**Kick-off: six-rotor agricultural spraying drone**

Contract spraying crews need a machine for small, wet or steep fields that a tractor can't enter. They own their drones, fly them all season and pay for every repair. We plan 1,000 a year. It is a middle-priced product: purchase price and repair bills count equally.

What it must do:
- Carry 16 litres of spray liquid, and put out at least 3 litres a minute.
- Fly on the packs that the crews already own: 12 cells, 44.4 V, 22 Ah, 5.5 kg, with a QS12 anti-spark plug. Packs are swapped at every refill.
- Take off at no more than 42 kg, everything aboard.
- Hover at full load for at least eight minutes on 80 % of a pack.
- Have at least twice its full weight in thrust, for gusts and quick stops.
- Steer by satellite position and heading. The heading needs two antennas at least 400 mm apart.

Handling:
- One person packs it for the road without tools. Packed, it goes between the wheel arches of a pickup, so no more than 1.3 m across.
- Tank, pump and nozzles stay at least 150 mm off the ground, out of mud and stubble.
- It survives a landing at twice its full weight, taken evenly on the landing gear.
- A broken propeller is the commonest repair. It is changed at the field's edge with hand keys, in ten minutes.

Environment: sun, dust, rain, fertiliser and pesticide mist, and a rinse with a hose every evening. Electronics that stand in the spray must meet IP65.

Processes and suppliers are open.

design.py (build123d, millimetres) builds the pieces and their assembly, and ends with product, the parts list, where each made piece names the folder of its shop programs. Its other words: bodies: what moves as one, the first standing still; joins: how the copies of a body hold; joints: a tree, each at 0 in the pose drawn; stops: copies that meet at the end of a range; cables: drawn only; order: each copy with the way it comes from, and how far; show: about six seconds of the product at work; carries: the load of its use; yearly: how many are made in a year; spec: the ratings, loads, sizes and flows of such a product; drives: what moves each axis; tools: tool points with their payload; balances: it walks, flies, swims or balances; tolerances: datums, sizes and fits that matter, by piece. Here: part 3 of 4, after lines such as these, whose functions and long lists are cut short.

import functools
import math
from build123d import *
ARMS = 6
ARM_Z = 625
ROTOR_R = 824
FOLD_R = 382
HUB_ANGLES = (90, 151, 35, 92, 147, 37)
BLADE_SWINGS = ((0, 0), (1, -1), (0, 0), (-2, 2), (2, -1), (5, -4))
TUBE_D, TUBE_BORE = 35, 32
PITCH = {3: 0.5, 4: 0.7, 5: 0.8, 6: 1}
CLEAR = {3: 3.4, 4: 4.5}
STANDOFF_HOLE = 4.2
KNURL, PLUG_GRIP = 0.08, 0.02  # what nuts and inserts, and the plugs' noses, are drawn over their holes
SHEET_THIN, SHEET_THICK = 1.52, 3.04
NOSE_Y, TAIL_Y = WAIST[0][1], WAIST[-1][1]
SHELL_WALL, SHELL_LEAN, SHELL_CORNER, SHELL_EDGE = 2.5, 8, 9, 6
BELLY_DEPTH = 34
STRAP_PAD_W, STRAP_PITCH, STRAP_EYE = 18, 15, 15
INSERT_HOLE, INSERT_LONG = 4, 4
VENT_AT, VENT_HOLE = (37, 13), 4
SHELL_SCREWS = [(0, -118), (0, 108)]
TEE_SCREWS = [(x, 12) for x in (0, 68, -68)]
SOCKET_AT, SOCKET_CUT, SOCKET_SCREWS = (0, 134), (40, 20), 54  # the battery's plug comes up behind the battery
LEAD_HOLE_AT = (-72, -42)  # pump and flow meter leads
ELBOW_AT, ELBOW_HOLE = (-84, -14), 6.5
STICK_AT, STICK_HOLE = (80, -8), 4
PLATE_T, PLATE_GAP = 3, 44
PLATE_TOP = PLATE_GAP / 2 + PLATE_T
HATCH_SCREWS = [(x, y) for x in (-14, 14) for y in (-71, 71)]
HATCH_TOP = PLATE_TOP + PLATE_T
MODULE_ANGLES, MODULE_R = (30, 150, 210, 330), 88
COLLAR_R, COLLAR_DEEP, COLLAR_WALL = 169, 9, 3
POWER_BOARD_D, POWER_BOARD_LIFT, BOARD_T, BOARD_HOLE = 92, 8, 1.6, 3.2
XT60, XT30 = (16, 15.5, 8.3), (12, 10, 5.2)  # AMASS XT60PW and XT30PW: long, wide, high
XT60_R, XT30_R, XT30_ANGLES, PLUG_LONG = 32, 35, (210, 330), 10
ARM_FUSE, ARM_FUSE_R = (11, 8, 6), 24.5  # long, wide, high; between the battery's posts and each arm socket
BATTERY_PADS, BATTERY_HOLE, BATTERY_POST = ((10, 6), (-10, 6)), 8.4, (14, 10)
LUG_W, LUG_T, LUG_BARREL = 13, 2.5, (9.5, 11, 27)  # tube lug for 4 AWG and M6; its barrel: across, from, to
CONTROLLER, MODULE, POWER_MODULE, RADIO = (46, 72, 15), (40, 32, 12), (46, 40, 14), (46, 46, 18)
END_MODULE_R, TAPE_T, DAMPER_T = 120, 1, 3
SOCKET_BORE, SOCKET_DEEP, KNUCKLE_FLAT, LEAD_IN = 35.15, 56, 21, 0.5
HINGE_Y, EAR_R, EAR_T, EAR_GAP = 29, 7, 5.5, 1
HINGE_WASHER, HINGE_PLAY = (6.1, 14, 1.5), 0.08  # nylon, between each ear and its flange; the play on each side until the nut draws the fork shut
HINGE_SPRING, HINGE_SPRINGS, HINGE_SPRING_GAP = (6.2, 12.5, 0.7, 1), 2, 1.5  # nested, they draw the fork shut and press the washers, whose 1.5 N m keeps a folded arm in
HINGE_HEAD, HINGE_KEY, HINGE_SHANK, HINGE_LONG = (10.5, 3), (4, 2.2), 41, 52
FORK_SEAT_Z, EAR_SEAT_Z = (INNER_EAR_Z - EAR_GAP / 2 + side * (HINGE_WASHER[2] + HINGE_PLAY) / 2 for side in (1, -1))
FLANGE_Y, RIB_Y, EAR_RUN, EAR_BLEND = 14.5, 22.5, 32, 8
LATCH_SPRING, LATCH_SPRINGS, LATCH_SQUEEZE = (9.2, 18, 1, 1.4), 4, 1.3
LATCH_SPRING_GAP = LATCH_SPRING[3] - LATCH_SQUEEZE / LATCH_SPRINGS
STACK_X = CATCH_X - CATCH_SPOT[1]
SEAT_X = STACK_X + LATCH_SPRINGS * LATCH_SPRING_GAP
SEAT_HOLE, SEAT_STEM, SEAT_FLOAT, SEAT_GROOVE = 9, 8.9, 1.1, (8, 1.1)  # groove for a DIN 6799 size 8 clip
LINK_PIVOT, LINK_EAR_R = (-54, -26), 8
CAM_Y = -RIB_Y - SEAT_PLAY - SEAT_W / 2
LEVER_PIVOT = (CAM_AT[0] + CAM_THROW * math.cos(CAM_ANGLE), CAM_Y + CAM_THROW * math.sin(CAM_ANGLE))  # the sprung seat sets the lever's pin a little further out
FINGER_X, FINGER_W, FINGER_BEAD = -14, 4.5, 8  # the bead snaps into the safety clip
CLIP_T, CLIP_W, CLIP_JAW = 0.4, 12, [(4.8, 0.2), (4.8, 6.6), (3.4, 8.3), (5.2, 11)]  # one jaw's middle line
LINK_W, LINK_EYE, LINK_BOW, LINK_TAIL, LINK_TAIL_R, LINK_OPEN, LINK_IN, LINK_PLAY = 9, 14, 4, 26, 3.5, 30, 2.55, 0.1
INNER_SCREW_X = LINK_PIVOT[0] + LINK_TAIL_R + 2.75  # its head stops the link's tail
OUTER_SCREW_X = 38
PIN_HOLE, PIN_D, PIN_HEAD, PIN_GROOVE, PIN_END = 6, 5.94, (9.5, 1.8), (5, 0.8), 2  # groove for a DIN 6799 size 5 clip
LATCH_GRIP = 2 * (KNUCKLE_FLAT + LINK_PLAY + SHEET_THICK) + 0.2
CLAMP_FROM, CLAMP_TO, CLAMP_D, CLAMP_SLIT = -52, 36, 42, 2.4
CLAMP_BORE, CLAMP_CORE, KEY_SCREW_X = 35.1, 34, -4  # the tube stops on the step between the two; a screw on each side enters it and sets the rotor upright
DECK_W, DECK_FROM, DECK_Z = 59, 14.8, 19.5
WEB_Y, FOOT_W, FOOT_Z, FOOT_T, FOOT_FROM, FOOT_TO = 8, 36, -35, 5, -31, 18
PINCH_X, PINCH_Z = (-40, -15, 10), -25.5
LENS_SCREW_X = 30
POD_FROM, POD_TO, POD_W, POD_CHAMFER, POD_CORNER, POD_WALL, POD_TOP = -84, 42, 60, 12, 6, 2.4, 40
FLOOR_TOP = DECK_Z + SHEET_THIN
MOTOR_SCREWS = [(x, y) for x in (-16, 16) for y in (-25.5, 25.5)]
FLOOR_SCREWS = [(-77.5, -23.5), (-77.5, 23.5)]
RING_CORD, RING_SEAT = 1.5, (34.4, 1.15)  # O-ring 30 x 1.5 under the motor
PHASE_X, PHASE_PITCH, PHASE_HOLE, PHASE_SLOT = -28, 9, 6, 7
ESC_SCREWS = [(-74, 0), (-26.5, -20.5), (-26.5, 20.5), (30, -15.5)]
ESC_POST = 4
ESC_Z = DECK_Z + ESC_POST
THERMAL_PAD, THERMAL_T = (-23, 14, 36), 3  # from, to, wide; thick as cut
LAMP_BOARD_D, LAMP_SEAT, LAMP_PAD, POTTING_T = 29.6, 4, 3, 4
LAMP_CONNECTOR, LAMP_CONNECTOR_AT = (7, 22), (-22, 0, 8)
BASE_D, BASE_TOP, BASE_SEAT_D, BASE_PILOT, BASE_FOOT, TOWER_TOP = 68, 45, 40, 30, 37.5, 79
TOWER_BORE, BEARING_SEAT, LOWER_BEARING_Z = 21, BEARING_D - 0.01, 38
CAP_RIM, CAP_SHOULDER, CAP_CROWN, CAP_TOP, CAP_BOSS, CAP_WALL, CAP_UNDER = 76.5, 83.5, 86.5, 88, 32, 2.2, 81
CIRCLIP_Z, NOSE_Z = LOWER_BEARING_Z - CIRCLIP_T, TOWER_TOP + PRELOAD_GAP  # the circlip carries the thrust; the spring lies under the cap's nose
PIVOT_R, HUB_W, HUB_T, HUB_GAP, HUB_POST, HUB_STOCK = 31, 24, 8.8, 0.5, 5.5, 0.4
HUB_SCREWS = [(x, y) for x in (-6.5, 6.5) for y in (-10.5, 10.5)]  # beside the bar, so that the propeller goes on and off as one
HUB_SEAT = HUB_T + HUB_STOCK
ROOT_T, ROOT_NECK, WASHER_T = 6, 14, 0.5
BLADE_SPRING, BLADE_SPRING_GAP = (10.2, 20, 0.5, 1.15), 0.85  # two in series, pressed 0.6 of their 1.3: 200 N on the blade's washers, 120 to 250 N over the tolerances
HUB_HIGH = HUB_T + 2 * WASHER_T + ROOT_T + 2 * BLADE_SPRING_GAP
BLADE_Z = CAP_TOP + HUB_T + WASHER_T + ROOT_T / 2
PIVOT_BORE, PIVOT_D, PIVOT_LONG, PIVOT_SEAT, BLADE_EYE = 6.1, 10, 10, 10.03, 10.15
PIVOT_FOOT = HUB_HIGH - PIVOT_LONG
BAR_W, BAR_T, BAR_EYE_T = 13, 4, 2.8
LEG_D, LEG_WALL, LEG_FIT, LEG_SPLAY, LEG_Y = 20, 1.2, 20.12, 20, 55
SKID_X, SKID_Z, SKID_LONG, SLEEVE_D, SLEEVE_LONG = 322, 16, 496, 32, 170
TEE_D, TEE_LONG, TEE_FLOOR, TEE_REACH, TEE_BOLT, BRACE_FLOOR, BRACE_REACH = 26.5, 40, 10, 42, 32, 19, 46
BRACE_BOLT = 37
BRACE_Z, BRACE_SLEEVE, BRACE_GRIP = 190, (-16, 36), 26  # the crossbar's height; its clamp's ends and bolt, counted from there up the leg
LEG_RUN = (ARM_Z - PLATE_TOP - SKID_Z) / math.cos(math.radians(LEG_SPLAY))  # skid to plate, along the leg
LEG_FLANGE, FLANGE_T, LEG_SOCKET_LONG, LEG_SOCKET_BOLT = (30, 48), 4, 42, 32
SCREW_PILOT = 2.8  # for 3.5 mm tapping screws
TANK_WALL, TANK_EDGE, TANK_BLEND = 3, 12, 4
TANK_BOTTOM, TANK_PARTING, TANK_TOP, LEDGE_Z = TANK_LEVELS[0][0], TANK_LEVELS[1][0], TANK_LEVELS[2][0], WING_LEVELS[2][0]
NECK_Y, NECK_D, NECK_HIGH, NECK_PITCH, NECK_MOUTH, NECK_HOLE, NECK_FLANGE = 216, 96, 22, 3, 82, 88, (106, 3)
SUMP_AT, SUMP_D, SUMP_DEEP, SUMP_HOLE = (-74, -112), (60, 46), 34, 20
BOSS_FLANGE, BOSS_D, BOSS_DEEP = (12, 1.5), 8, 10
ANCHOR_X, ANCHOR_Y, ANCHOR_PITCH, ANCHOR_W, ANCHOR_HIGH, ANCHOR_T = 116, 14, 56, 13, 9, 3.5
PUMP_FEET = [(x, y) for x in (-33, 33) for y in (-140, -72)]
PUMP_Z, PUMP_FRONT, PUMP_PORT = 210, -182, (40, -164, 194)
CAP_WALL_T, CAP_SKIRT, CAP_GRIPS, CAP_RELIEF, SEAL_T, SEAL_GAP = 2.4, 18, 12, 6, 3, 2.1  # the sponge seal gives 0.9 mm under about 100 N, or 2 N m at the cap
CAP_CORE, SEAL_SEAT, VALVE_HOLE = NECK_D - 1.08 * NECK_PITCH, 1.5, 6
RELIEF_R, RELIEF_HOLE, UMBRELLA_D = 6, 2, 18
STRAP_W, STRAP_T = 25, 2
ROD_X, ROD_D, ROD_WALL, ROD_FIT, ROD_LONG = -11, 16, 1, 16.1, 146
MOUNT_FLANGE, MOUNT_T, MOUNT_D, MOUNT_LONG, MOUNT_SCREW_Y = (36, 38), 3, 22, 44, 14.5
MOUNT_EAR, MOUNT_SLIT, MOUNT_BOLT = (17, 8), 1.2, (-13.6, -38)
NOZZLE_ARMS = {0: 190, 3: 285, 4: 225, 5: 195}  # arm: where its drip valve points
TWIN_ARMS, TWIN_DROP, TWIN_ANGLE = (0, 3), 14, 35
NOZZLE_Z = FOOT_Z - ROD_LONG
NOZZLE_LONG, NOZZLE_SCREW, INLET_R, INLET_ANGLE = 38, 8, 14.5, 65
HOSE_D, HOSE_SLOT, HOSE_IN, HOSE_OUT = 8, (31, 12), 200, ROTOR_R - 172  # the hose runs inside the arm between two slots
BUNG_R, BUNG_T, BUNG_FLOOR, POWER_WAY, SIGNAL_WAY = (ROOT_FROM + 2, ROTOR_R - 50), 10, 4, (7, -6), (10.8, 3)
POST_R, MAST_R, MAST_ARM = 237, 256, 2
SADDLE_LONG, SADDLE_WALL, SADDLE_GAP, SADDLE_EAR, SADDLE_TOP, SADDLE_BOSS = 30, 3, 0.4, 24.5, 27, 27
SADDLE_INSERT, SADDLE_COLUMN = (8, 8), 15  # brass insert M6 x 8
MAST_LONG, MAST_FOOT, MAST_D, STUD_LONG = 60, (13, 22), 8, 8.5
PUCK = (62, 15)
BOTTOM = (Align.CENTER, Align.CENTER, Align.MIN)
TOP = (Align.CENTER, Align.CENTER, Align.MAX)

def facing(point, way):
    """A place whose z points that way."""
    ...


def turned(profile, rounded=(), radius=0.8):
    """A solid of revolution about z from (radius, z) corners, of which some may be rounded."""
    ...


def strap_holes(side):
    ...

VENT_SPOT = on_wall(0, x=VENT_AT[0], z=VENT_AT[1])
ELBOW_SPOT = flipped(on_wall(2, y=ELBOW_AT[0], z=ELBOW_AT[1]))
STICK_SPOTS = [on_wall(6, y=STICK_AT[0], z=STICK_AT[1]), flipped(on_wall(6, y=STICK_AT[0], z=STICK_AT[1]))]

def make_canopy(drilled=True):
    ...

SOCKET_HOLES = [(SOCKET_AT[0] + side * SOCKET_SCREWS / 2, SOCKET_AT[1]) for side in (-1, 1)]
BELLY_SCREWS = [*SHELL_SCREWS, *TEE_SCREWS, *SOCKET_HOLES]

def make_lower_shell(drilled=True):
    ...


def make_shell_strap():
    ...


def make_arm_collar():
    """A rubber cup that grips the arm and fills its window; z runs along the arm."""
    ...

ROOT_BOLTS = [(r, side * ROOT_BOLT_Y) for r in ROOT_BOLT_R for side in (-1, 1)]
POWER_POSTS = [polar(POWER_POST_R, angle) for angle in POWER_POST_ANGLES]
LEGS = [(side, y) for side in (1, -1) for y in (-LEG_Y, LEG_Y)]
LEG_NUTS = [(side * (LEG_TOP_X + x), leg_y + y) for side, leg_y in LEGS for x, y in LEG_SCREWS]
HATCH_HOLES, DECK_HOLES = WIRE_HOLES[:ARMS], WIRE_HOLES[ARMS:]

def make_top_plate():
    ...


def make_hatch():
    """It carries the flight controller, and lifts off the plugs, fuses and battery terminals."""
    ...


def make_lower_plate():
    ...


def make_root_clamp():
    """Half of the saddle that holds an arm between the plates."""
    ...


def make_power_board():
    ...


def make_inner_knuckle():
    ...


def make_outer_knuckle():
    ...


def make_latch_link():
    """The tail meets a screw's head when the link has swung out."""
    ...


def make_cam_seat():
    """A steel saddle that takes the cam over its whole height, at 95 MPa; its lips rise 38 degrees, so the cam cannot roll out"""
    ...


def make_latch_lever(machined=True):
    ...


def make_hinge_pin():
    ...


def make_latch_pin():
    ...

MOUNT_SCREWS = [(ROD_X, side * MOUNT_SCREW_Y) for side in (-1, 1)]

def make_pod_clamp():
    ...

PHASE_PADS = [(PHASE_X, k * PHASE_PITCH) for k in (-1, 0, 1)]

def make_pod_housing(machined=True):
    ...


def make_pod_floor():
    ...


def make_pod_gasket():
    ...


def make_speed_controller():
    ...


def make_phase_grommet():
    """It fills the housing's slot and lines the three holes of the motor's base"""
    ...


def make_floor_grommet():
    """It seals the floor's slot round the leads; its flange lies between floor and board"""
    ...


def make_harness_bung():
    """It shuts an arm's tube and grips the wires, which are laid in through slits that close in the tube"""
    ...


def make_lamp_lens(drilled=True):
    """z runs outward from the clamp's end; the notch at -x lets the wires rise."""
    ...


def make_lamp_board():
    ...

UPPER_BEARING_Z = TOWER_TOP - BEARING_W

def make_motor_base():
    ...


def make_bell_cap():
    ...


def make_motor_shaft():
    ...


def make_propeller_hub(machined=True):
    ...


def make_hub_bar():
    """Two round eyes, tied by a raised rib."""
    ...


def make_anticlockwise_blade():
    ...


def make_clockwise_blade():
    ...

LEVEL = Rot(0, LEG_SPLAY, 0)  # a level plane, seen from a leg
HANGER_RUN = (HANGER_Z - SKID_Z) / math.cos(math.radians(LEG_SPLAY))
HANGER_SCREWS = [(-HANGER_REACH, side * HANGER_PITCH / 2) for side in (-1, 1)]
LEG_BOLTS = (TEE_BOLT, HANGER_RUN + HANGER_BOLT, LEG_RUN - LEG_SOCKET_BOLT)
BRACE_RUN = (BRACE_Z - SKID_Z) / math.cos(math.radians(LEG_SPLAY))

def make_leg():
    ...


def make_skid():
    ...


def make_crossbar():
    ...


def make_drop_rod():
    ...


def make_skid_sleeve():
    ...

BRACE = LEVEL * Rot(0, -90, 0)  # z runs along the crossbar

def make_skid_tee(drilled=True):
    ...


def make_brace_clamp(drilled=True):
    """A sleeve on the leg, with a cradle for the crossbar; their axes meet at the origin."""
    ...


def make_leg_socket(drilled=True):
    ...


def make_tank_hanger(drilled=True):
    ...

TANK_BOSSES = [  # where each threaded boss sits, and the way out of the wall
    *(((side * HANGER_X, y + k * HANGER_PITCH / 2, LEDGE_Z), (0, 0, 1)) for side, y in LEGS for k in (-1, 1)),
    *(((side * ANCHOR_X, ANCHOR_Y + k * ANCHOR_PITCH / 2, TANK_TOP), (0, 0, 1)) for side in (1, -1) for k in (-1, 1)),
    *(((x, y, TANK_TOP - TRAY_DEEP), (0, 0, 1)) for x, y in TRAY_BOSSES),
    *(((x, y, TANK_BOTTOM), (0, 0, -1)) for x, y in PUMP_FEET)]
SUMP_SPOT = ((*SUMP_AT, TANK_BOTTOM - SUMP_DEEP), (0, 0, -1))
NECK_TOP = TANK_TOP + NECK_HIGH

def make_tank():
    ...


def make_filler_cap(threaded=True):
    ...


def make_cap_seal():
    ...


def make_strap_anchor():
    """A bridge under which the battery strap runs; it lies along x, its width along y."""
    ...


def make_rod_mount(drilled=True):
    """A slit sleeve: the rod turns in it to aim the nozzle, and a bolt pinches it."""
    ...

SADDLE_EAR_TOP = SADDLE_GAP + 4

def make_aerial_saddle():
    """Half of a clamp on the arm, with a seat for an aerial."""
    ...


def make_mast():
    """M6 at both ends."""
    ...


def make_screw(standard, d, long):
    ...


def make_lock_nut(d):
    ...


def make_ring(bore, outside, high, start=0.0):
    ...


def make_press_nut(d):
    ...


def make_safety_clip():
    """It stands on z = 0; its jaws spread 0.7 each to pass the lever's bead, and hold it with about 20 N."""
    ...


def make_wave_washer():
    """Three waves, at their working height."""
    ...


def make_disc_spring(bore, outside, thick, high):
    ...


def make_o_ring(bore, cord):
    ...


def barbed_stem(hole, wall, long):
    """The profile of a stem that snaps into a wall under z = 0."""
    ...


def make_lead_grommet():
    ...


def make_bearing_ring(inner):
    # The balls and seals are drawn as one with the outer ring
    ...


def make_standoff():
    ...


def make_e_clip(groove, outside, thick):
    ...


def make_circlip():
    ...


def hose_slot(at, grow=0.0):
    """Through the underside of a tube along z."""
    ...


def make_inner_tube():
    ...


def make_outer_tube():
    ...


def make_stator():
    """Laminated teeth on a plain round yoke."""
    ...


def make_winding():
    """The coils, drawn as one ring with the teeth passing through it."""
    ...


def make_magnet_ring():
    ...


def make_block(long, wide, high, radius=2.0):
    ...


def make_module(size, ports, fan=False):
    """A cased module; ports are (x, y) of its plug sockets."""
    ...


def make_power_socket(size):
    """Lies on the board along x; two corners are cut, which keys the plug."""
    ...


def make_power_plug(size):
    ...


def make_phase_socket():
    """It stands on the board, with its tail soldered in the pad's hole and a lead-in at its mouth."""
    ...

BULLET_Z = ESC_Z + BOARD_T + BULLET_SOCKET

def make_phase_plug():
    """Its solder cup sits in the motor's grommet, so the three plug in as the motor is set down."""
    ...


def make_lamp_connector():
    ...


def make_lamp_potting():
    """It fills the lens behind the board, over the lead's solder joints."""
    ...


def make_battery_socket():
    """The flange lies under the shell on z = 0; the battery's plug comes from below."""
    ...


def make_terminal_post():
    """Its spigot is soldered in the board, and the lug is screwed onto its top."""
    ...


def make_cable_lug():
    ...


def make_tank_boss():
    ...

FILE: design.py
def make_filler_neck():
    (flange, high), bore = NECK_FLANGE, NECK_MOUTH / 2
    return turned([(bore, -TANK_WALL), (NECK_HOLE / 2, -TANK_WALL), (NECK_HOLE / 2, 0), (flange / 2, 0), (flange / 2, high), (NECK_D / 2, high), (NECK_D / 2, NECK_HIGH - 1), (NECK_D / 2 - 1, NECK_HIGH), (bore, NECK_HIGH)])


OUTLET_DROP, OUTLET_REACH = 17, 28
SPOUT_FLANGE, SPOUT_D, SPOUT_PITCH, SPOUT_HIGH, SPOUT_BORE = (32, 3), 22, 1.5, 10, 16
STRAINER_D, STRAINER_BORE, OUTLET_RING, OUTLET_RING_GAP = 15, 12, (18, 2), 1.5  # O-ring 18 x 2 on the spout's end


def make_outlet_spout():
    """It is welded into the sump; z points out of the tank."""
    (flange, high), bore = SPOUT_FLANGE, SPOUT_BORE / 2
    return turned([(bore, -TANK_WALL), (SUMP_HOLE / 2, -TANK_WALL), (SUMP_HOLE / 2, 0), (flange / 2, 0), (flange / 2, high), (SPOUT_D / 2, high), (SPOUT_D / 2, SPOUT_HIGH), (bore, SPOUT_HIGH)])


def make_tank_outlet():
    """A cap on the spout, with a strainer inside the sump and an elbow for the hose. It is unscrewed to rinse the strainer, whose mesh is not drawn"""
    with BuildPart() as outlet:
        rim = SPOUT_FLANGE[1]
        add(turned([(0, -22), (STRAINER_D / 2 - LEAD_IN, -22), (STRAINER_D / 2, rim), (13, rim), (13, OUTLET_DROP + 9), (0, OUTLET_DROP + 9)]))
        with Locations(Pos(0, 0, OUTLET_DROP) * Rot(0, 90, 0)):
            Cylinder(7, OUTLET_REACH, align=BOTTOM)
            Cylinder(HOSE_D / 2, OUTLET_REACH, align=BOTTOM, mode=Mode.SUBTRACT)
        add(make_ring(STRAINER_D, SPOUT_D, SPOUT_HIGH + OUTLET_RING_GAP), mode=Mode.SUBTRACT)
        with Locations((0, 0, -20)):
            Cylinder(STRAINER_BORE / 2, 24 + OUTLET_DROP, align=BOTTOM, mode=Mode.SUBTRACT)
        with Locations((0, 0, -11)):
            with PolarLocations(0, 3):
                Box(30, 4, 14, mode=Mode.SUBTRACT)
    return outlet.part


PUMP_FOOT_T, PUMP_MOTOR_D, PUMP_HEAD_TO, PUMP_REAR = 24, 50, -128, -58
PUMP_TOP = TANK_BOTTOM - BOSS_FLANGE[1]


def make_pump():
    """A finned motor behind the pump head, on four feet; drawn where it hangs."""
    with BuildPart() as pump:
        with BuildSketch(Plane.XZ.offset(-PUMP_HEAD_TO)):
            with Locations((0, PUMP_Z)):
                RectangleRounded(58, 56, 10)
        extrude(amount=PUMP_HEAD_TO - PUMP_FRONT - 8)
        with Locations((0, PUMP_FRONT, PUMP_Z - 20)):
            Box(32, 24, 26, align=(Align.CENTER, Align.MIN, Align.CENTER))  # pressure switch
        with Locations([Pos(x, PUMP_FRONT + 8, PUMP_Z + z) * Rot(90, 0, 0) for x in (-21, 0, 21) for z in (3, 20)]):
            Cylinder(3.5, 3, align=BOTTOM)
        with Locations(Pos(0, PUMP_HEAD_TO, PUMP_Z) * Rot(-90, 0, 0)):
            fins = [(PUMP_MOTOR_D / 2 - (k % 4 in (1, 2)) * 2, 20 + 3 * (k // 2)) for k in range(32)]
            add(turned([(0, 0), (PUMP_MOTOR_D / 2, 0), *fins, (PUMP_MOTOR_D / 2, PUMP_REAR - PUMP_HEAD_TO), (0, PUMP_REAR - PUMP_HEAD_TO)]))
        with Locations([(0, y, PUMP_TOP) for x, y in PUMP_FEET if x > 0]):
            Box(2 * PUMP_FEET[-1][0], 14, PUMP_TOP - PUMP_Z - 18, align=TOP)
        with Locations([(x, y, PUMP_TOP) for x, y in PUMP_FEET]):
            Box(20, 16, PUMP_FOOT_T, align=TOP)
            Cylinder(CLEAR[4] / 2, PUMP_FOOT_T, align=TOP, mode=Mode.SUBTRACT)
            with Locations((0, 0, -4)):
                Cylinder(4.3, 70, align=TOP, mode=Mode.SUBTRACT)
        with Locations(Pos(0, *PUMP_PORT[1:]) * Rot(0, 90, 0)):
            Cylinder(7.5, 2 * PUMP_PORT[0])
            Cylinder(HOSE_D / 2, 2 * PUMP_PORT[0], mode=Mode.SUBTRACT)
        with Locations(Pos(0, PUMP_HEAD_TO, PUMP_Z) * Rot(-90, 0, 0)):
            add(turned([(0, -14), (4.03, -14), (4.03, 9.8), (20.5, 9.8), (20.5, 50.2), (4.03, 50.2), (4.03, 62), (0, 62)]), mode=Mode.SUBTRACT)
    return pump.part


def make_pump_rotor():
    return turned([(0, -13), (4, -13), (4, 10), (20, 10), (20, 50), (4, 50), (4, 61), (0, 61)])


def make_hose_coupler(long, waist, end):
    """A push-in piece in a hose, along z: a coupler, or the flow meter."""
    h, r = long / 2, HOSE_D / 2
    return turned([(r, -h), (end / 2, -h), (end / 2, -0.35 * h), (waist / 2, -0.25 * h), (waist / 2, 0.25 * h), (end / 2, 0.35 * h), (end / 2, h), (r, h)])


TEE_ARM, TEE_BODY, TEE_OFFSET = 23, 14, 12


def make_hose_tee():
    """It hangs under z = 0 by a lug at the origin; the run lies along x and the branch points to -y."""
    with BuildPart() as tee:
        with Locations((0, -TEE_OFFSET / 2 + 2)):
            Box(12, TEE_OFFSET + 4, 3, align=TOP)
        for d, mode in ((TEE_BODY, Mode.ADD), (HOSE_D, Mode.SUBTRACT)):
            with Locations(Pos(0, -TEE_OFFSET, -TEE_BODY / 2 - 0.5) * Rot(0, 90, 0)):
                Cylinder(d / 2, 2 * TEE_ARM, mode=mode)
            with Locations(Pos(0, -TEE_OFFSET, -TEE_BODY / 2 - 0.5) * Rot(90, 0, 0)):
                Cylinder(d / 2 - 0.2 * (mode == Mode.ADD) - 0.02, TEE_ARM, align=BOTTOM, mode=mode)
        Cylinder(CLEAR[3] / 2, 3, align=TOP, mode=Mode.SUBTRACT)
    return tee.part


def make_hose_grommet():
    with BuildPart() as grommet:
        for grow, inside, outside in ((0.2, TUBE_BORE - 1, TUBE_D), (1.5, TUBE_D, TUBE_D + 1.6)):
            add(hose_slot(0, grow) & make_ring(inside, outside, 2 * HOSE_SLOT[0], -HOSE_SLOT[0]))
        add(hose_slot(0, -1.5), mode=Mode.SUBTRACT)
    return grommet.part


VALVE_Z, CAP_SEAT = -20, 8


def make_nozzle_body():
    """It hangs from z = 0 by a spigot in the rod; the drip valve points to -x and the hose comes from above."""
    with BuildPart() as body:
        add(turned([(0, 14), (ROD_D / 2 - ROD_WALL - 0.05, 14), (ROD_D / 2 - ROD_WALL - 0.05, 0), (10, 0), (10, CAP_SEAT - NOZZLE_LONG), (8, CAP_SEAT - NOZZLE_LONG), (8, -NOZZLE_LONG), (0, -NOZZLE_LONG)]))
        with Locations(Pos(0, 0, VALVE_Z + 5) * Rot(0, -90, 0)):
            add(turned([(0, 0), (9, 0), (11, 11), (14.5, 11), (14.5, 23), (13, 25), (7, 25), (7, 34), (0, 34)]))
        with Locations(Rot(0, 0, INLET_ANGLE) * Pos(INLET_R, 0, 0)):
            Cylinder(6, 6 - VALVE_Z, align=TOP)
            Cylinder(HOSE_D / 2, 3 - VALVE_Z, align=TOP, mode=Mode.SUBTRACT)
        with Locations(Rot(0, 0, INLET_ANGLE) * Pos(0, 0, VALVE_Z) * Rot(0, 90, 0)):
            Cylinder(2, INLET_R, align=BOTTOM, mode=Mode.SUBTRACT)
        with Locations((0, 0, VALVE_Z + 4)):
            Cylinder(3.5, NOZZLE_LONG, align=TOP, mode=Mode.SUBTRACT)
        with Locations(Pos(0, 0, NOZZLE_SCREW) * Rot(-90, 0, 0)):
            Cylinder(SCREW_PILOT / 2, 2 * ROD_D, mode=Mode.SUBTRACT)
    return body.part


TWIN_LEG = 26


def make_twin_adapter():
    """It takes the place of a cap on z = 0, and has two seats for caps."""
    with BuildPart() as twin:
        add(turned([(0, -TWIN_DROP - 4), (8, -TWIN_DROP - 4), (12, -4), (12, CAP_SEAT), (0, CAP_SEAT)]))
        legs = [Pos(0, 0, -TWIN_DROP + 4) * Rot(0, side * TWIN_ANGLE, 0) for side in (-1, 1)]
        with Locations(legs):
            Cylinder(8, TWIN_LEG + 4, align=TOP)
        with Locations(legs):
            Cylinder(2.5, TWIN_LEG + 4, align=TOP, mode=Mode.SUBTRACT)
        Cylinder(8, CAP_SEAT, align=BOTTOM, mode=Mode.SUBTRACT)
        Cylinder(3.5, TWIN_DROP - 2, align=TOP, mode=Mode.SUBTRACT)
    return twin.part


def make_nozzle_cap():
    with BuildPart() as cap:
        add(turned([(3.5, -13), (8, -13), (12, -5), (12, CAP_SEAT), (8, CAP_SEAT), (8, 0), (5, 0), (5, -10), (3.5, -10)]))
        with Locations((0, 0, -1)):
            with GridLocations(0, 26, 1, 2):
                Box(4, 5, 14)
    return cap.part


def make_fan_tip():
    with BuildPart() as tip:
        add(turned([(0.6, -19), (2, -19), (3.45, -15), (3.45, -10), (4.95, -10), (4.95, 0), (3, 0), (2, -14)]))
        with Locations((0, 0, -19)):
            Box(8, 0.8, 2, mode=Mode.SUBTRACT)
    return tip.part


def make_rtk_antenna():
    return turned([(0, -STUD_LONG), (3, -STUD_LONG), (3, 0), (14, 0), (14, 28), (12.5, 33), (10, 34), (10, 68), (9, 70), (0, 70)])


def make_whip_antenna():
    return turned([(0, -STUD_LONG), (3, -STUD_LONG), (3, 0), (13, 0), (7, 22), (3.5, 26), (2.5, 110), (0, 110)])


def make_gnss_puck():
    d, high = PUCK
    with BuildPart() as puck:
        Cylinder(d / 2, high, align=BOTTOM)
        fillet(puck.edges().filter_by(GeomType.CIRCLE), 5)
        Cylinder(3, STUD_LONG + 2, align=BOTTOM, mode=Mode.SUBTRACT)
    return puck.part


def make_elbow_antenna():
    """z points out of the shell, and the whip hangs along x."""
    with BuildPart() as antenna:
        add(turned([(0, -7), *barbed_stem(ELBOW_HOLE, SHELL_WALL, 7), (5, 0), (5, 32), (0, 32)]))
        with Locations(Pos(-5.5, 0, 27) * Rot(0, 90 + SHELL_LEAN, 0)):
            Cone(5.4, 4.5, 62, align=BOTTOM)
    return antenna.part


def make_stick_antenna():
    return turned([(0, -6), *barbed_stem(STICK_HOLE, SHELL_WALL, 6), (3, 0), (3, 4), (2.2, 5), (2.2, 86), (0, 86)])


def make_vent_plug():
    return turned([(0.8, -5), *barbed_stem(VENT_HOLE, SHELL_WALL, 5), (3.3, 0), (2.6, 1.5), (0.8, 1.5)])


def make_vent_valve():
    """Its duckbill lets air in as the tank empties; its umbrella lifts off the cap's relief holes at 10 mbar as the tank warms"""
    return turned([(0.3, -10), (0.8, -10), *barbed_stem(VALVE_HOLE, CAP_WALL_T, 5), (UMBRELLA_D / 2, 0), (UMBRELLA_D / 2, 0.4), (3, 1.2), (1.5, 1.2), (1.5, -5)])


def make_skid_plug():
    bore = LEG_D / 2 - LEG_WALL + 0.3
    return turned([(0, 3), (LEG_D / 2 + 3, 3), (LEG_D / 2 + 4, 0), (bore, 0), (bore, -12), (bore - 2, -12), (bore - 2, 0), (0, 0)])


STRAP_LOOP = [(92, -8), (56, 14), (10, -12), (-42, -8), (-58, -50), (-38, -96), (10, -104), (56, -98), (86, -108), (112, -66)]
STRAP_TAIL = [(103, 18), (82, 48), (40, 56), (-20, 34), (-68, 2), (-96, -28)]


def make_battery_strap():
    with BuildPart() as strap:
        with BuildSketch(Plane.XY.offset(TANK_TOP + 0.3)):
            for points, closed in ((STRAP_LOOP, True), (STRAP_TAIL, False)):
                middle = Edge.make_spline([Vector(p) for p in points], periodic=closed)
                steps = [k / 24 for k in range(24 if closed else 25)]
                sides = [[middle @ t + (middle % t).cross(Vector(0, 0, side * STRAP_T / 2)) for t in steps] for side in (1, -1)]
                edges = [Edge.make_spline(side, periodic=closed) for side in sides]
                if closed:
                    add(Face(Wire(edges[:1]), [Wire(edges[1:])]))
                else:
                    add(Face(Wire([*edges, *(Edge.make_line(sides[0][k], sides[1][k]) for k in (0, -1))])))
            Polygon((-46, -8), (-42, -8), (-52, 15), (-56, 13), align=None)
        extrude(amount=STRAP_W)
        with BuildSketch(Plane.XZ.offset(-ANCHOR_Y)):  # a sewn eye round the anchor
            with Locations((ANCHOR_X, TANK_TOP + BOSS_FLANGE[1] + ANCHOR_HIGH - ANCHOR_T / 2)):
                RectangleRounded(ANCHOR_W + 2 * STRAP_T, ANCHOR_T + 2 * STRAP_T, STRAP_T)
                Rectangle(20, STRAP_T, align=(Align.MAX, Align.CENTER))
                Rectangle(ANCHOR_W - 0.3, ANCHOR_T, mode=Mode.SUBTRACT)
        extrude(amount=STRAP_W / 2, both=True)
    return strap.part


# ---- Places

BODY = Pos(0, 0, ARM_Z)
ARM = [BODY * Rot(0, 0, 60 * k) for k in range(ARMS)]
FOLD = [arm * Pos(FOLD_R, 0, 0) for arm in ARM]
POD = [arm * Pos(ROTOR_R, 0, 0) for arm in ARM]
ROTOR = [pod * Rot(0, 0, HUB_ANGLES[k] - 60 * k) for k, pod in enumerate(POD)]
PIVOT = [[rotor * Rot(0, 0, 180 * j) * Pos(PIVOT_R, 0, BLADE_Z) for j in (0, 1)] for rotor in ROTOR]
BLADE = [[PIVOT[k][j] * Rot(0, 0, BLADE_SWINGS[k][j]) for j in (0, 1)] for k in range(ARMS)]
DOWN, ALONG_X, ALONG_Y = Rot(180, 0, 0), Rot(0, 90, 0), Rot(-90, 0, 0)
SIDE = {1: Location(), -1: Rot(0, 0, 180)}
FOOT = [Pos(side * SKID_X, y, SKID_Z) * SIDE[side] * Rot(0, -LEG_SPLAY, 0) for side, y in LEGS]
SKID = [Pos(side * SKID_X, 0, SKID_Z) * SIDE[side] * ALONG_Y for side in (1, -1)]
LEG_SOCKET = [foot * Pos(0, 0, LEG_RUN) for foot in FOOT]
HANGER = [foot * Pos(0, 0, HANGER_RUN) for foot in FOOT]
BRACE_CLAMP = [foot * Pos(0, 0, BRACE_RUN) for foot in FOOT[1::2]]
GEAR_BOLT = [*(foot * Pos(0, 0, z) * ALONG_Y for foot in FOOT for z in LEG_BOLTS), *(clamp * Pos(0, 0, BRACE_GRIP) * ALONG_Y for clamp in BRACE_CLAMP)]
CROSSBAR_BOLT = [clamp * BRACE * Pos(0, 0, BRACE_BOLT) * ALONG_Y for clamp in BRACE_CLAMP]
LENS = [pod * Pos(CLAMP_TO, 0, 0) * ALONG_X for pod in POD]
MOUNT = {k: POD[k] * Pos(ROD_X, 0, FOOT_Z) for k in NOZZLE_ARMS}
PINCH = [at * Pos(MOUNT_BOLT[0], 0, MOUNT_BOLT[1]) * ALONG_Y for at in MOUNT.values()]
NOZZLE = {k: POD[k] * Pos(ROD_X, 0, NOZZLE_Z) * Rot(0, 0, angle + 180 - 60 * k) for k, angle in NOZZLE_ARMS.items()}

TWIN = {k: POD[k] * Pos(ROD_X, 0, NOZZLE_Z - NOZZLE_LONG) for k in TWIN_ARMS}
NOZZLE_CAP = {k: [TWIN[k] * Pos(0, 0, 4 - TWIN_DROP) * Rot(0, side * TWIN_ANGLE, 0) * Pos(0, 0, -TWIN_LEG - 4) for side in (-1, 1)] if k in TWIN else [NOZZLE[k] * Pos(0, 0, -NOZZLE_LONG)] for k in NOZZLE_ARMS}
POST = [ARM[0] * Pos(POST_R, 0, 0), ARM[3] * Pos(POST_R, 0, 0), ARM[MAST_ARM] * Pos(MAST_R, 0, 0)]
AERIAL_SEAT = [post * half * Pos(0, 0, SADDLE_TOP) for post in POST for half in (Location(), DOWN)][:-1]
POWER_BOARD = BODY * Pos(0, 0, POWER_BOARD_LIFT - PLATE_GAP / 2)
ARM_SOCKET = [POWER_BOARD * Rot(0, 0, 60 * k) * Pos(XT60_R, 0, BOARD_T) for k in range(ARMS)]
SMALL_SOCKET = [POWER_BOARD * Rot(0, 0, angle) * Pos(XT30_R, 0, BOARD_T) for angle in XT30_ANGLES]
DECK = BODY * Pos(0, 0, PLATE_TOP)
HATCH = BODY * Pos(0, 0, HATCH_TOP)
LUG = [POWER_BOARD * Pos(*at, BOARD_T + BATTERY_POST[1]) for at in BATTERY_PADS]
MODULE_AT = [DECK * Rot(0, 0, angle) * Pos(MODULE_R, 0, 0) for angle in MODULE_ANGLES]
END_MODULE_AT = [DECK * Pos(0, side * END_MODULE_R, 0) for side in (-1, 1)]
BELLY = BODY * Pos(0, 0, -BELLY_DEPTH)
HOSE_TEE = [BELLY * Pos(*at) for at in TEE_SCREWS]
SHELL_STRAP = [BODY * Plane((0, y + way * 0.3, 0), x_dir=(0, 0, 1), z_dir=(0, way, 0)).location for y, way in ((NOSE_Y, -1), (TAIL_Y, 1))]
ANCHOR = [Pos(side * ANCHOR_X, ANCHOR_Y, TANK_TOP + BOSS_FLANGE[1]) * Rot(0, 0, 90) for side in (1, -1)]
OUTLET = Plane(SUMP_SPOT[0], x_dir=(-1, 0, 0), z_dir=(0, 0, -1)).location
FILLER = Pos(0, NECK_Y, NECK_TOP)
COUPLER = {0: POD[0] * facing((-58, 13, -67), (1, 0, -0.65)), 3: POD[3] * facing((-74, -10, -64), (1, 0, -0.55)), 5: POD[5] * facing((-103, 2, -134), (1, 0.1, -0.2))}
COUPLER_LONG, METER_LONG = 28, 40
FLOW_METER = facing((160, -168, 305), (0.3, 0, 1))
BEARING_Z = (LOWER_BEARING_Z, UPPER_BEARING_Z)
PIN_AT = [[fold * Pos(*at, LATCH_GRIP / 2 - 0.1) for at in (LINK_PIVOT, LEVER_PIVOT)] for fold in FOLD]
HINGE_AT = [fold * Pos(0, HINGE_Y, KNUCKLE_FLAT) for fold in FOLD]
HINGE_NUT_AT = [fold * Pos(0, HINGE_Y, -KNUCKLE_FLAT) * DOWN for fold in FOLD]
CATCH = [fold * Pos(0, CAM_Y, 0) * ALONG_X for fold in FOLD]
SAFETY_CLIP = [fold * Pos(FINGER_X, -RIB_Y, 0) * Rot(90, 0, 0) for fold in FOLD]
CLIP_DROP = PIN_GROOVE[1] - 0.05
RADIO_PORTS = [(0, -RADIO[1] / 2), (RADIO[0] / 2, 0), (-RADIO[0] / 2, 0)]
MODULE_PORTS = [(side * MODULE[0] / 2, y) for side in (-1, 1) for y in (-8, 0, 8)]
POWER_PORTS = [(0, POWER_MODULE[1] / 2), (POWER_MODULE[0] / 2, 0)]
CONTROLLER_PORTS = [*((side * CONTROLLER[0] / 2, y) for side in (-1, 1) for y in (-27, -13, 0, 13, 27)), *((x, side * CONTROLLER[1] / 2) for side in (-1, 1) for x in (-10, 0, 10))]


def copies(piece, places):
    return [place * piece for place in places]


def in_series(count, gap):
    """Disc springs up from z = 0, every other one turned over, each in its share of the room."""
    return [Pos(0, 0, (j + 1) * gap) * DOWN if j % 2 else Pos(0, 0, j * gap) for j in range(count)]


if __name__ == "__main__":
    small_module = make_module(MODULE, MODULE_PORTS)
    assembly = Compound(children=[
        BODY * make_canopy(),  # Canopy-1
        BODY * make_lower_shell(),  # Lower shell-1
        *copies(make_shell_strap(), SHELL_STRAP),  # Shell strap
        *copies(make_ring(3, INSERT_HOLE, INSERT_LONG, -INSERT_LONG), [BODY * facing(*spot) for side in (1, -1) for spot in strap_holes(side)]),  # Shell insert
        *copies(make_screw("ISO7380", 3, 6), [strap * Pos(side * STRAP_PITCH / 2, 0, SHEET_THIN) for strap in SHELL_STRAP for side in (1, -1)]),  # Strap screw, nylon patch
        BODY * facing(*VENT_SPOT) * make_vent_plug(),  # Vent plug-1
        *copies(make_arm_collar(), [arm * Pos(COLLAR_R, 0, 0) * ALONG_X for arm in ARM]),  # Arm collar
        BODY * Pos(0, 0, PLATE_GAP / 2) * make_top_plate(),  # Top plate-1
        DECK * make_hatch(),  # Hatch-1
        *copies(make_press_nut(3), [BODY * Pos(*at, PLATE_GAP / 2) * DOWN for at in HATCH_SCREWS]),  # Hatch press nut
        *copies(make_screw("ISO7380", 3, 8), [HATCH * Pos(*at) for at in HATCH_SCREWS]),  # Hatch screw, nylon patch
        BODY * Pos(0, 0, -PLATE_TOP) * make_lower_plate(),  # Lower plate-1
        *copies(make_lead_grommet(), [*(HATCH * Pos(*at) for at in HATCH_HOLES), *(DECK * Pos(*at) for at in DECK_HOLES), BODY * Pos(*LEAD_HOLE_AT, -PLATE_GAP / 2), BELLY * Pos(*LEAD_HOLE_AT) * DOWN]),  # Lead grommet
        *copies(make_root_clamp(), [arm * half for arm in ARM for half in (Location(), DOWN)]),  # Root clamp
        *copies(make_screw("ISO4762", 4, 55), [arm * Pos(*at, PLATE_TOP) for arm in ARM for at in ROOT_BOLTS]),  # Root bolt, thread lock
        *copies(make_press_nut(4), [arm * Pos(*at, -PLATE_TOP) * DOWN for arm in ARM for at in ROOT_BOLTS]),  # Root press nut
        *copies(make_press_nut(4), [BODY * Pos(*at, -PLATE_GAP / 2) for at in LEG_NUTS]),  # Leg press nut
        *copies(make_press_nut(3), [BODY * Pos(*at, -PLATE_GAP / 2) for at in BELLY_SCREWS]),  # Shell press nut
        *copies(make_screw("ISO4762", 3, 16), [BELLY * Pos(*at) * DOWN for at in SHELL_SCREWS]),  # Shell screw, nylon patch
        *copies(make_screw("ISO4762", 3, 20), [BELLY * Pos(*at, -3) * DOWN for at in [*TEE_SCREWS, *SOCKET_HOLES]]),  # Belly screw, nylon patch
        BELLY * Pos(*SOCKET_AT) * make_battery_socket(),  # Battery socket-1
        POWER_BOARD * make_power_board(),  # Power board-1
        *copies(make_terminal_post(), [POWER_BOARD * Pos(*at, BOARD_T) for at in BATTERY_PADS]),  # Terminal post
        *copies(make_cable_lug(), LUG),  # Cable lug
        *copies(make_screw("ISO7380", 6, 10), [at * Pos(0, 0, LUG_T) for at in LUG]),  # Lug screw, nylon patch
        *copies(make_standoff(), [BODY * Pos(*at, -PLATE_GAP / 2) for at in POWER_POSTS]),  # Board standoff
        *copies(make_screw("ISO7380", 3, 6), [BODY * Pos(*at, -PLATE_TOP) * DOWN for at in POWER_POSTS]),  # Standoff screw, thread lock
        *copies(make_screw("ISO7380", 3, 5), [POWER_BOARD * Pos(*at, BOARD_T) for at in POWER_POSTS]),  # Board screw, thread lock
        *copies(make_power_socket(XT60), ARM_SOCKET),  # Arm socket
        *copies(make_block(*ARM_FUSE, 1), [POWER_BOARD * Rot(0, 0, 60 * k) * Pos(ARM_FUSE_R, 0, BOARD_T) for k in range(ARMS)]),  # Arm fuse
        *copies(make_power_plug(XT60), [at * Pos(XT60[0], 0, 0) for at in ARM_SOCKET]),  # Arm plug
        *copies(make_power_socket(XT30), SMALL_SOCKET),  # Small socket
        *copies(make_power_plug(XT30), [at * Pos(XT30[0], 0, 0) for at in SMALL_SOCKET]),  # Small plug
        HATCH * make_block(CONTROLLER[0] - 4, CONTROLLER[1] - 4, DAMPER_T),  # Controller damper-1
        HATCH * Pos(0, 0, DAMPER_T) * make_module(CONTROLLER, CONTROLLER_PORTS),  # Flight controller-1
        *copies(make_block(28, 28, TAPE_T), [*MODULE_AT, *END_MODULE_AT]),  # Module tape
        *copies(small_module, [at * Pos(0, 0, TAPE_T) for at in MODULE_AT[:2]]),  # RTK receiver
        MODULE_AT[2] * Pos(0, 0, TAPE_T) * small_module,  # Data link-1
        MODULE_AT[3] * Pos(0, 0, TAPE_T) * small_module,  # Telemetry modem-1
        END_MODULE_AT[0] * Pos(0, 0, TAPE_T) * make_module(POWER_MODULE, POWER_PORTS),  # Power module-1
        END_MODULE_AT[1] * Pos(0, 0, TAPE_T) * make_module(RADIO, RADIO_PORTS, fan=True),  # Radio receiver-1
        *copies(make_inner_tube(), [arm * ALONG_X for arm in ARM]),  # Inner tube
        *copies(make_inner_knuckle(), FOLD),  # Inner knuckle
        *copies(make_outer_knuckle(), FOLD),  # Outer knuckle
        *copies(make_outer_tube(), [arm * ALONG_X for arm in ARM]),  # Outer tube
        *copies(make_hose_grommet(), [arm * Pos(r, 0, 0) * ALONG_X for arm in ARM for r in (HOSE_IN, HOSE_OUT)]),  # Hose grommet
        *copies(make_harness_bung(), [arm * Pos(r, 0, 0) * ALONG_X for arm in ARM for r in BUNG_R]),  # Harness bung
        *copies(make_screw("ISO4762", 3, 5), [fold * half * Pos(x, 0, KNUCKLE_FLAT) for fold in FOLD for x in (INNER_SCREW_X, OUTER_SCREW_X) for half in (Location(), DOWN)]),  # Tube screw, thread lock
        *copies(make_cam_seat(), [at * Pos(0, 0, SEAT_X) for at in CATCH]),  # Cam seat
        *copies(make_disc_spring(*LATCH_SPRING[:3], LATCH_SPRING_GAP), [at * Pos(0, 0, STACK_X) * disc for at in CATCH for disc in in_series(LATCH_SPRINGS, LATCH_SPRING_GAP)]),  # Latch spring
        *copies(make_e_clip(SEAT_GROOVE[0], 16, 1), [at * Pos(0, 0, -SEAT_FLOAT - SEAT_GROOVE[1]) for at in CATCH]),  # Seat clip
        *copies(make_safety_clip(), SAFETY_CLIP),  # Safety clip
        *copies(make_screw("ISO7380", 3, 5), [at * Pos(0, 0, CLIP_T) for at in SAFETY_CLIP]),  # Clip screw, thread lock
        *copies(make_hinge_pin(), HINGE_AT),  # Hinge pin
        *copies(make_ring(*HINGE_WASHER), [fold * Pos(0, HINGE_Y, z) for fold in FOLD for z in (EAR_SEAT_Z, -EAR_SEAT_Z - HINGE_WASHER[2])]),  # Hinge washer
        *copies(make_disc_spring(*HINGE_SPRING), [at * Pos(0, 0, j * HINGE_SPRING[2]) for at in HINGE_NUT_AT for j in range(HINGE_SPRINGS)]),  # Hinge spring
        *copies(make_lock_nut(6), [at * Pos(0, 0, HINGE_SPRING_GAP) for at in HINGE_NUT_AT]),  # Hinge nut
        *copies(make_latch_link(), [fold * Pos(0, 0, z) for fold in FOLD for z in (KNUCKLE_FLAT + LINK_PLAY, -KNUCKLE_FLAT - LINK_PLAY - SHEET_THICK)]),  # Latch link
        *copies(make_latch_lever(), FOLD),  # Latch lever
        *copies(make_latch_pin(), [at for pair in PIN_AT for at in pair]),  # Latch pin
        *copies(make_e_clip(PIN_GROOVE[0], 11, 0.7), [at * Pos(0, 0, -LATCH_GRIP - CLIP_DROP) * Rot(0, 0, 90) for pair in PIN_AT for at in pair]),  # Latch clip
        *copies(make_pod_clamp(), POD),  # Pod clamp
        *copies(make_screw("ISO4762", 4, 16), [pod * Pos(x, WEB_Y, PINCH_Z) * ALONG_Y for pod in POD for x in PINCH_X]),  # Pinch screw, thread lock
        *copies(make_pod_floor(), [pod * Pos(0, 0, DECK_Z) for pod in POD]),  # Pod floor
        *copies(make_pod_gasket(), [pod * Pos(0, 0, FLOOR_TOP) for pod in POD]),  # Pod gasket
        *copies(make_pod_housing(), POD),  # Pod housing
        *copies(make_ring(3, STANDOFF_HOLE, ESC_POST), [pod * Pos(*at, DECK_Z) for pod in POD for at in ESC_SCREWS]),  # Floor standoff
        *copies(make_floor_grommet(), [pod * Pos(0, 0, FLOOR_TOP) for pod in POD]),  # Floor grommet
        *copies(make_block(THERMAL_PAD[1] - THERMAL_PAD[0], THERMAL_PAD[2], THERMAL_T), [pod * Pos(sum(THERMAL_PAD[:2]) / 2, 0, FLOOR_TOP) for pod in POD]),  # Thermal pad
        *copies(make_speed_controller(), [pod * Pos(0, 0, ESC_Z) for pod in POD]),  # Speed controller
        *copies(make_screw("ISO7045", 3, 5), [pod * Pos(*at, ESC_Z + BOARD_T) for pod in POD for at in ESC_SCREWS]),  # Controller screw, thread lock
        *copies(make_screw("ISO4762", 4, 10), [pod * Pos(*at, DECK_Z) * DOWN for pod in POD for at in FLOOR_SCREWS]),  # Floor screw, thread lock
        *copies(make_screw("ISO4762", 4, 30), [pod * Pos(*at, DECK_FROM) * DOWN for pod in POD for at in MOTOR_SCREWS]),  # Motor screw, thread lock
        *copies(make_lamp_lens(), LENS),  # Lamp lens
        *copies(make_lamp_board(), [lens * Pos(0, 0, LAMP_SEAT - BOARD_T) for lens in LENS]),  # Lamp board
        *copies(make_lamp_potting(), [lens * Pos(0, 0, LAMP_SEAT - BOARD_T) for lens in LENS]),  # Lamp potting
        *copies(make_lamp_connector(), [pod * Pos(LAMP_CONNECTOR_AT) * ALONG_X for pod in POD]),  # Lamp connector
        *copies(make_screw("ISO7380", 3, 5), [pod * Rot(side * 90, 0, 0) * Pos(KEY_SCREW_X, 0, CLAMP_D / 2) for pod in POD for side in (1, -1)]),  # Pod key screw, thread lock
        *copies(make_screw("ISO7380", 3, 5), [pod * Rot(side * 90, 0, 0) * Pos(LENS_SCREW_X, 0, CLAMP_D / 2) for pod in POD for side in (1, -1)]),  # Lens screw, nylon patch
        *copies(make_o_ring(BASE_PILOT, RING_CORD), [pod * Pos(0, 0, POD_TOP - RING_SEAT[1] / 2) for pod in POD]),  # Motor O-ring
        *copies(make_motor_base(), POD),  # Motor base
        *copies(make_phase_grommet(), [pod * Pos(PHASE_X, 0, POD_TOP) for pod in POD]),  # Phase grommet
        *copies(make_phase_socket(), [pod * Pos(*at, ESC_Z + BOARD_T) for pod in POD for at in PHASE_PADS]),  # Phase socket
        *copies(make_phase_plug(), [pod * Pos(*at, BULLET_Z) for pod in POD for at in PHASE_PADS]),  # Phase plug
        *copies(make_bearing_ring(inner=False), [pod * Pos(0, 0, z) for pod in POD for z in BEARING_Z]),  # Bearing outer ring
        *copies(make_bearing_ring(inner=True), [rotor * Pos(0, 0, z) for rotor in ROTOR for z in BEARING_Z]),  # Bearing inner ring
        *copies(make_stator(), POD),  # Stator
        *copies(make_winding(), POD),  # Stator winding
        *copies(make_magnet_ring(), ROTOR),  # Magnet ring
        *copies(make_bell_cap(), ROTOR),  # Bell cap
        *copies(make_motor_shaft(), ROTOR),  # Motor shaft
        *copies(make_wave_washer(), [rotor * Pos(0, 0, TOWER_TOP) for rotor in ROTOR]),  # Preload washer
        *copies(make_circlip(), [rotor * Pos(0, 0, CIRCLIP_Z) for rotor in ROTOR]),  # Shaft circlip
        *copies(make_propeller_hub(), [rotor * Pos(0, 0, CAP_TOP) for rotor in ROTOR]),  # Propeller hub
        *copies(make_screw("ISO4762", 3, 16), [rotor * Pos(*at, CAP_TOP + HUB_SEAT) for rotor in ROTOR for at in HUB_SCREWS]),  # Hub screw, thread lock
        *copies(make_hub_bar(), [rotor * Pos(0, 0, CAP_TOP + HUB_HIGH) for rotor in ROTOR]),  # Hub bar
        *copies(make_ring(PIVOT_D + 0.2, HUB_W - 2, WASHER_T), [at * half * Pos(0, 0, ROOT_T / 2) for pair in PIVOT for at in pair for half in (DOWN, Location())]),  # Blade washer
        *copies(make_disc_spring(*BLADE_SPRING), [at * Pos(0, 0, ROOT_T / 2 + WASHER_T) * disc for pair in PIVOT for at in pair for disc in in_series(2, BLADE_SPRING_GAP)]),  # Blade spring
        *copies(make_ring(PIVOT_BORE, PIVOT_D, PIVOT_LONG), [at * Pos(0, 0, CAP_TOP + PIVOT_FOOT - BLADE_Z) for pair in PIVOT for at in pair]),  # Pivot sleeve
        *copies(make_screw("ISO7380", 6, 22), [at * Pos(0, 0, CAP_TOP + HUB_HIGH + BAR_T - BLADE_Z) for pair in PIVOT for at in pair]),  # Blade bolt, thread lock
        *copies(make_clockwise_blade(), [at for pair in BLADE[0::2] for at in pair]),  # Clockwise blade
        *copies(make_anticlockwise_blade(), [at for pair in BLADE[1::2] for at in pair]),  # Anticlockwise blade
        *copies(make_leg(), FOOT),  # Leg
        *copies(make_leg_socket(), LEG_SOCKET),  # Leg socket
        *copies(make_screw("ISO4762", 4, 10), [BODY * Pos(*at, -PLATE_TOP - FLANGE_T) * DOWN for at in LEG_NUTS]),  # Leg screw, thread lock
        *copies(make_skid_tee(), FOOT),  # Skid tee
        *copies(make_brace_clamp(), BRACE_CLAMP),  # Brace clamp
        *copies(make_skid(), SKID),  # Skid
        Pos(0, LEG_Y, BRACE_Z) * ALONG_X * make_crossbar(),  # Crossbar-1
        *copies(make_skid_sleeve(), [skid * half * Pos(0, 0, SKID_LONG / 2 - SLEEVE_LONG) for skid in SKID for half in (Location(), DOWN)]),  # Skid sleeve
        *copies(make_skid_plug(), [skid * half * Pos(0, 0, SKID_LONG / 2) for skid in SKID for half in (Location(), DOWN)]),  # Skid plug
        *copies(make_screw("TAPPING", 3.5, 9.5), [foot * LEVEL * ALONG_X * Pos(0, 0, TEE_D / 2 + 0.5) for foot in FOOT]),  # Skid screw
        *copies(make_screw("ISO4762", 4, 35), [at * Pos(0, 0, TEE_D / 2) for at in GEAR_BOLT]),  # Gear bolt
        *copies(make_screw("ISO4762", 4, 30), [at * Pos(0, 0, LEG_D / 2) for at in CROSSBAR_BOLT]),  # Crossbar bolt
        *copies(make_lock_nut(4), [at * DOWN * Pos(0, 0, TEE_D / 2) for at in GEAR_BOLT + CROSSBAR_BOLT]),  # Gear nut
        *copies(make_tank_hanger(), HANGER),  # Tank hanger
        make_tank(),  # Tank-1
        *copies(make_tank_boss(), [facing(*spot) for spot in TANK_BOSSES]),  # Tank boss
        *copies(make_screw("ISO4762", 4, 12), [*(at * LEVEL * Pos(*spot, FLANGE_T) for at in HANGER for spot in HANGER_SCREWS), *(at * Pos(side * ANCHOR_PITCH / 2, 0, ANCHOR_T) for at in ANCHOR for side in (-1, 1)), *(Pos(*at, PUMP_TOP - 4) * DOWN for at in PUMP_FEET)]),  # Tank screw, nylon patch
        Pos(0, NECK_Y, TANK_TOP) * make_filler_neck(),  # Filler neck-1
        FILLER * Pos(0, 0, SEAL_GAP - SEAL_T) * make_cap_seal(),  # Cap seal-1
        FILLER * Pos(0, 0, SEAL_GAP) * make_filler_cap(),  # Filler cap-1
        FILLER * Pos(0, 0, SEAL_GAP + CAP_WALL_T) * make_vent_valve(),  # Vent valve-1
        *copies(make_strap_anchor(), ANCHOR),  # Strap anchor
        make_battery_strap(),  # Battery strap-1
        OUTLET * make_outlet_spout(),  # Outlet spout-1
        OUTLET * Pos(0, 0, SPOUT_HIGH + OUTLET_RING_GAP / 2) * make_o_ring(*OUTLET_RING),  # Outlet O-ring-1
        OUTLET * make_tank_outlet(),  # Tank outlet-1
        make_pump(),  # Pump-1
        Pos(0, PUMP_HEAD_TO, PUMP_Z) * ALONG_Y * make_pump_rotor(),  # Pump rotor-1
        FLOW_METER * make_hose_coupler(METER_LONG, 19, 13),  # Flow meter-1
        *copies(make_hose_tee(), HOSE_TEE),  # Hose tee
        *copies(make_hose_coupler(COUPLER_LONG, 10, 12), COUPLER.values()),  # Hose coupler
        *copies(make_rod_mount(), MOUNT.values()),  # Rod mount
        *copies(make_screw("ISO4762", 3, 8), [POD[k] * Pos(*at, FOOT_Z - MOUNT_T) * DOWN for k in NOZZLE_ARMS for at in MOUNT_SCREWS]),  # Mount screw, thread lock
        *copies(make_drop_rod(), NOZZLE.values()),  # Drop rod
        *copies(make_screw("ISO4762", 3, 16), [at * Pos(0, 0, MOUNT_EAR[1] / 2 + 0.05) for at in PINCH]),  # Rod bolt
        *copies(make_lock_nut(3), [at * DOWN * Pos(0, 0, MOUNT_EAR[1] / 2 + 0.05) for at in PINCH]),  # Rod nut
        *copies(make_screw("TAPPING", 3.5, 9.5), [at * Pos(0, -ROD_D / 2, NOZZLE_SCREW) * ALONG_Y * DOWN for at in NOZZLE.values()]),  # Nozzle screw
        *copies(make_nozzle_body(), NOZZLE.values()),  # Nozzle body
        *copies(make_twin_adapter(), TWIN.values()),  # Twin adapter
        *copies(make_nozzle_cap(), [at for caps in NOZZLE_CAP.values() for at in caps]),  # Nozzle cap
        *copies(make_fan_tip(), [at for caps in NOZZLE_CAP.values() for at in caps]),  # Fan tip
        *copies(make_aerial_saddle(), [post * half for post in POST for half in (Location(), DOWN)]),  # Aerial saddle
        *copies(make_ring(6, SADDLE_INSERT[0] + KNURL, SADDLE_INSERT[1], -SADDLE_INSERT[1]), AERIAL_SEAT),  # Saddle insert
        *copies(make_screw("ISO4762", 3, 16), [post * Pos(0, side * SADDLE_EAR, SADDLE_EAR_TOP) for post in POST for side in (-1, 1)]),  # Saddle bolt
        *copies(make_lock_nut(3), [post * DOWN * Pos(0, side * SADDLE_EAR, SADDLE_EAR_TOP) for post in POST for side in (1, -1)]),  # Saddle nut
        *copies(make_rtk_antenna(), AERIAL_SEAT[0:4:2]),  # RTK antenna
        *copies(make_whip_antenna(), AERIAL_SEAT[1::2]),  # Whip antenna
        AERIAL_SEAT[4] * make_mast(),  # Mast-1
        AERIAL_SEAT[4] * Pos(0, 0, MAST_LONG) * make_gnss_puck(),  # GNSS puck-1
        BODY * Plane(ELBOW_SPOT[0], x_dir=ELBOW_SPOT[1].cross(ELBOW_SPOT[1].cross(Vector(0, 0, 1))), z_dir=ELBOW_SPOT[1]).location * make_elbow_antenna(),  # Elbow antenna-1
        *copies(make_stick_antenna(), [BODY * facing(*spot) for spot in STICK_SPOTS]),  # Stick antenna
    ])


# ---- Product


def way(place, *direction):
    return [round(v, 4) for v in Vector(*direction).normalized().transform(Matrix(place.wrapped.Transformation()), is_direction=True)]


def spot(place, *point):
    return [round(v, 3) for v in (place * Pos(*point)).position]


def named(piece, first=1, last=None):
    return [f"{piece}-{n}" for n in range(first, (last or first) + 1)]


def of(piece, k, each=1):
    """The copies of a piece that belong to unit k."""
    return named(piece, k * each + 1, (k + 1) * each)


def one(piece, k):
    return f"{piece}-{k + 1}"


def made(piece, material, finish, **more):
    return {piece: {"folder": piece.lower().replace(" ", "_"), "material": material, "finish": finish, **more}}


def unit(name, material, finish, grams, **more):
    return {"bought": name, "material": material, "finish": finish, "grams": grams, **more}


def thread(d, start, end, male=False, pitch=None):
    return {"male": male, "d": d, "pitch": pitch or PITCH[d], "from": list(start), "to": list(end)}


def upright(d, points, start, end):
    return [thread(d, (x, y, start), (x, y, end)) for x, y in points]


def blade(k, j):
    return f"{'Anticlockwise' if k % 2 else 'Clockwise'} blade-{k // 2 * 2 + j + 1}"


BLACK, SILVER, NYLON, ALLOY, CASTING = "black plastic", "aluminium", "PA6-GF30", "aluminium 6061-T6", "aluminium A380"
BLACK_ALLOY, RED, CARBON = "black anodised", "#c4141f plastic", "#17181a plastic"
MOTOR = "frameless brushless outrunner motor kit 8130, 100 KV, 36 slots, 42 poles, 44.4 V, 38 A continuous, 58 A peak, sensorless"
PUMP = "diaphragm pump with brushless motor 44.4 V 60 W, 5 l/min, 4.8 bar, with built-in driver and pressure switch"
STUD = [thread(6, (0, 0, 0), (0, 0, -STUD_LONG), True)]

PIECES = {
    **made("Canopy", "ASA", RED),
    **made("Lower shell", "ASA", RED),
    **made("Shell strap", "aluminium 5052-H32", BLACK_ALLOY),
    **made("Arm collar", "rubber EPDM", "black rubber"),
    **made("Top plate", "phenolic laminate", CARBON),
    **made("Lower plate", "phenolic laminate", CARBON),
    **made("Hatch", "phenolic laminate", CARBON),
    **made("Root clamp", CASTING, SILVER),
    **made("Power board", "FR4", "green"),
    **made("Inner knuckle", ALLOY, BLACK_ALLOY),
    **made("Outer knuckle", ALLOY, BLACK_ALLOY),

    **made("Hinge pin", "stainless steel 304", "stainless steel", threads=[thread(6, (0, 0, -HINGE_SHANK - PITCH[6]), (0, 0, -HINGE_LONG), True)]),
    **made("Cam seat", "stainless steel 304", "stainless steel"),
    **made("Latch link", "aluminium 5052-H32", BLACK_ALLOY),
    **made("Latch lever", CASTING, "black paint"),
    **made("Latch pin", "stainless steel 304", "stainless steel"),
    **made("Pod clamp", ALLOY, SILVER),
    **made("Pod floor", "aluminium 5052-H32", SILVER),
    **made("Pod gasket", "foam", "grey foam"),  # closed-cell EPDM sponge, as is the cap's seal
    **made("Phase grommet", "rubber EPDM", "black rubber"),
    **made("Floor grommet", "rubber EPDM", "black rubber"),
    **made("Harness bung", "rubber EPDM", "black rubber"),
    **made("Pod housing", CASTING, SILVER),
    **made("Speed controller", "FR4", "green"),
    **made("Lamp lens", "PC", "#ddd6c0 plastic"),
    **made("Lamp board", "FR4", "white"),
    **made("Motor base", ALLOY, SILVER),
    **made("Bell cap", CASTING, SILVER),
    **made("Motor shaft", "stainless steel 420", "stainless steel"),
    **made("Propeller hub", CASTING, SILVER, threads=upright(6, [(-PIVOT_R, 0), (PIVOT_R, 0)], PIVOT_FOOT, 0)),
    **made("Hub bar", CASTING, SILVER),
    # Each bell is balanced with putty, and each propeller as a whole, with blades paired within 0.1 g
    **made("Clockwise blade", NYLON, "#2b2d33 plastic"),
    **made("Anticlockwise blade", NYLON, "#2b2d33 plastic"),
    **made("Leg", ALLOY, BLACK_ALLOY),
    **made("Skid", ALLOY, BLACK_ALLOY),
    **made("Crossbar", ALLOY, BLACK_ALLOY),
    **made("Leg socket", NYLON, BLACK),
    **made("Skid tee", NYLON, BLACK),
    **made("Brace clamp", NYLON, BLACK),
    **made("Skid sleeve", "foam", "black foam"),
    **made("Tank hanger", NYLON, BLACK),
    **made("Tank", "HDPE", "#ecedf0 plastic"),
    **made("Filler cap", "PP", BLACK, threads=[thread(NECK_D, (0, 0, -CAP_SKIRT), (0, 0, -CAP_RELIEF), False, NECK_PITCH)]),
    **made("Cap seal", "foam", "black foam"),
    **made("Strap anchor", NYLON, BLACK),
    **made("Rod mount", NYLON, BLACK),
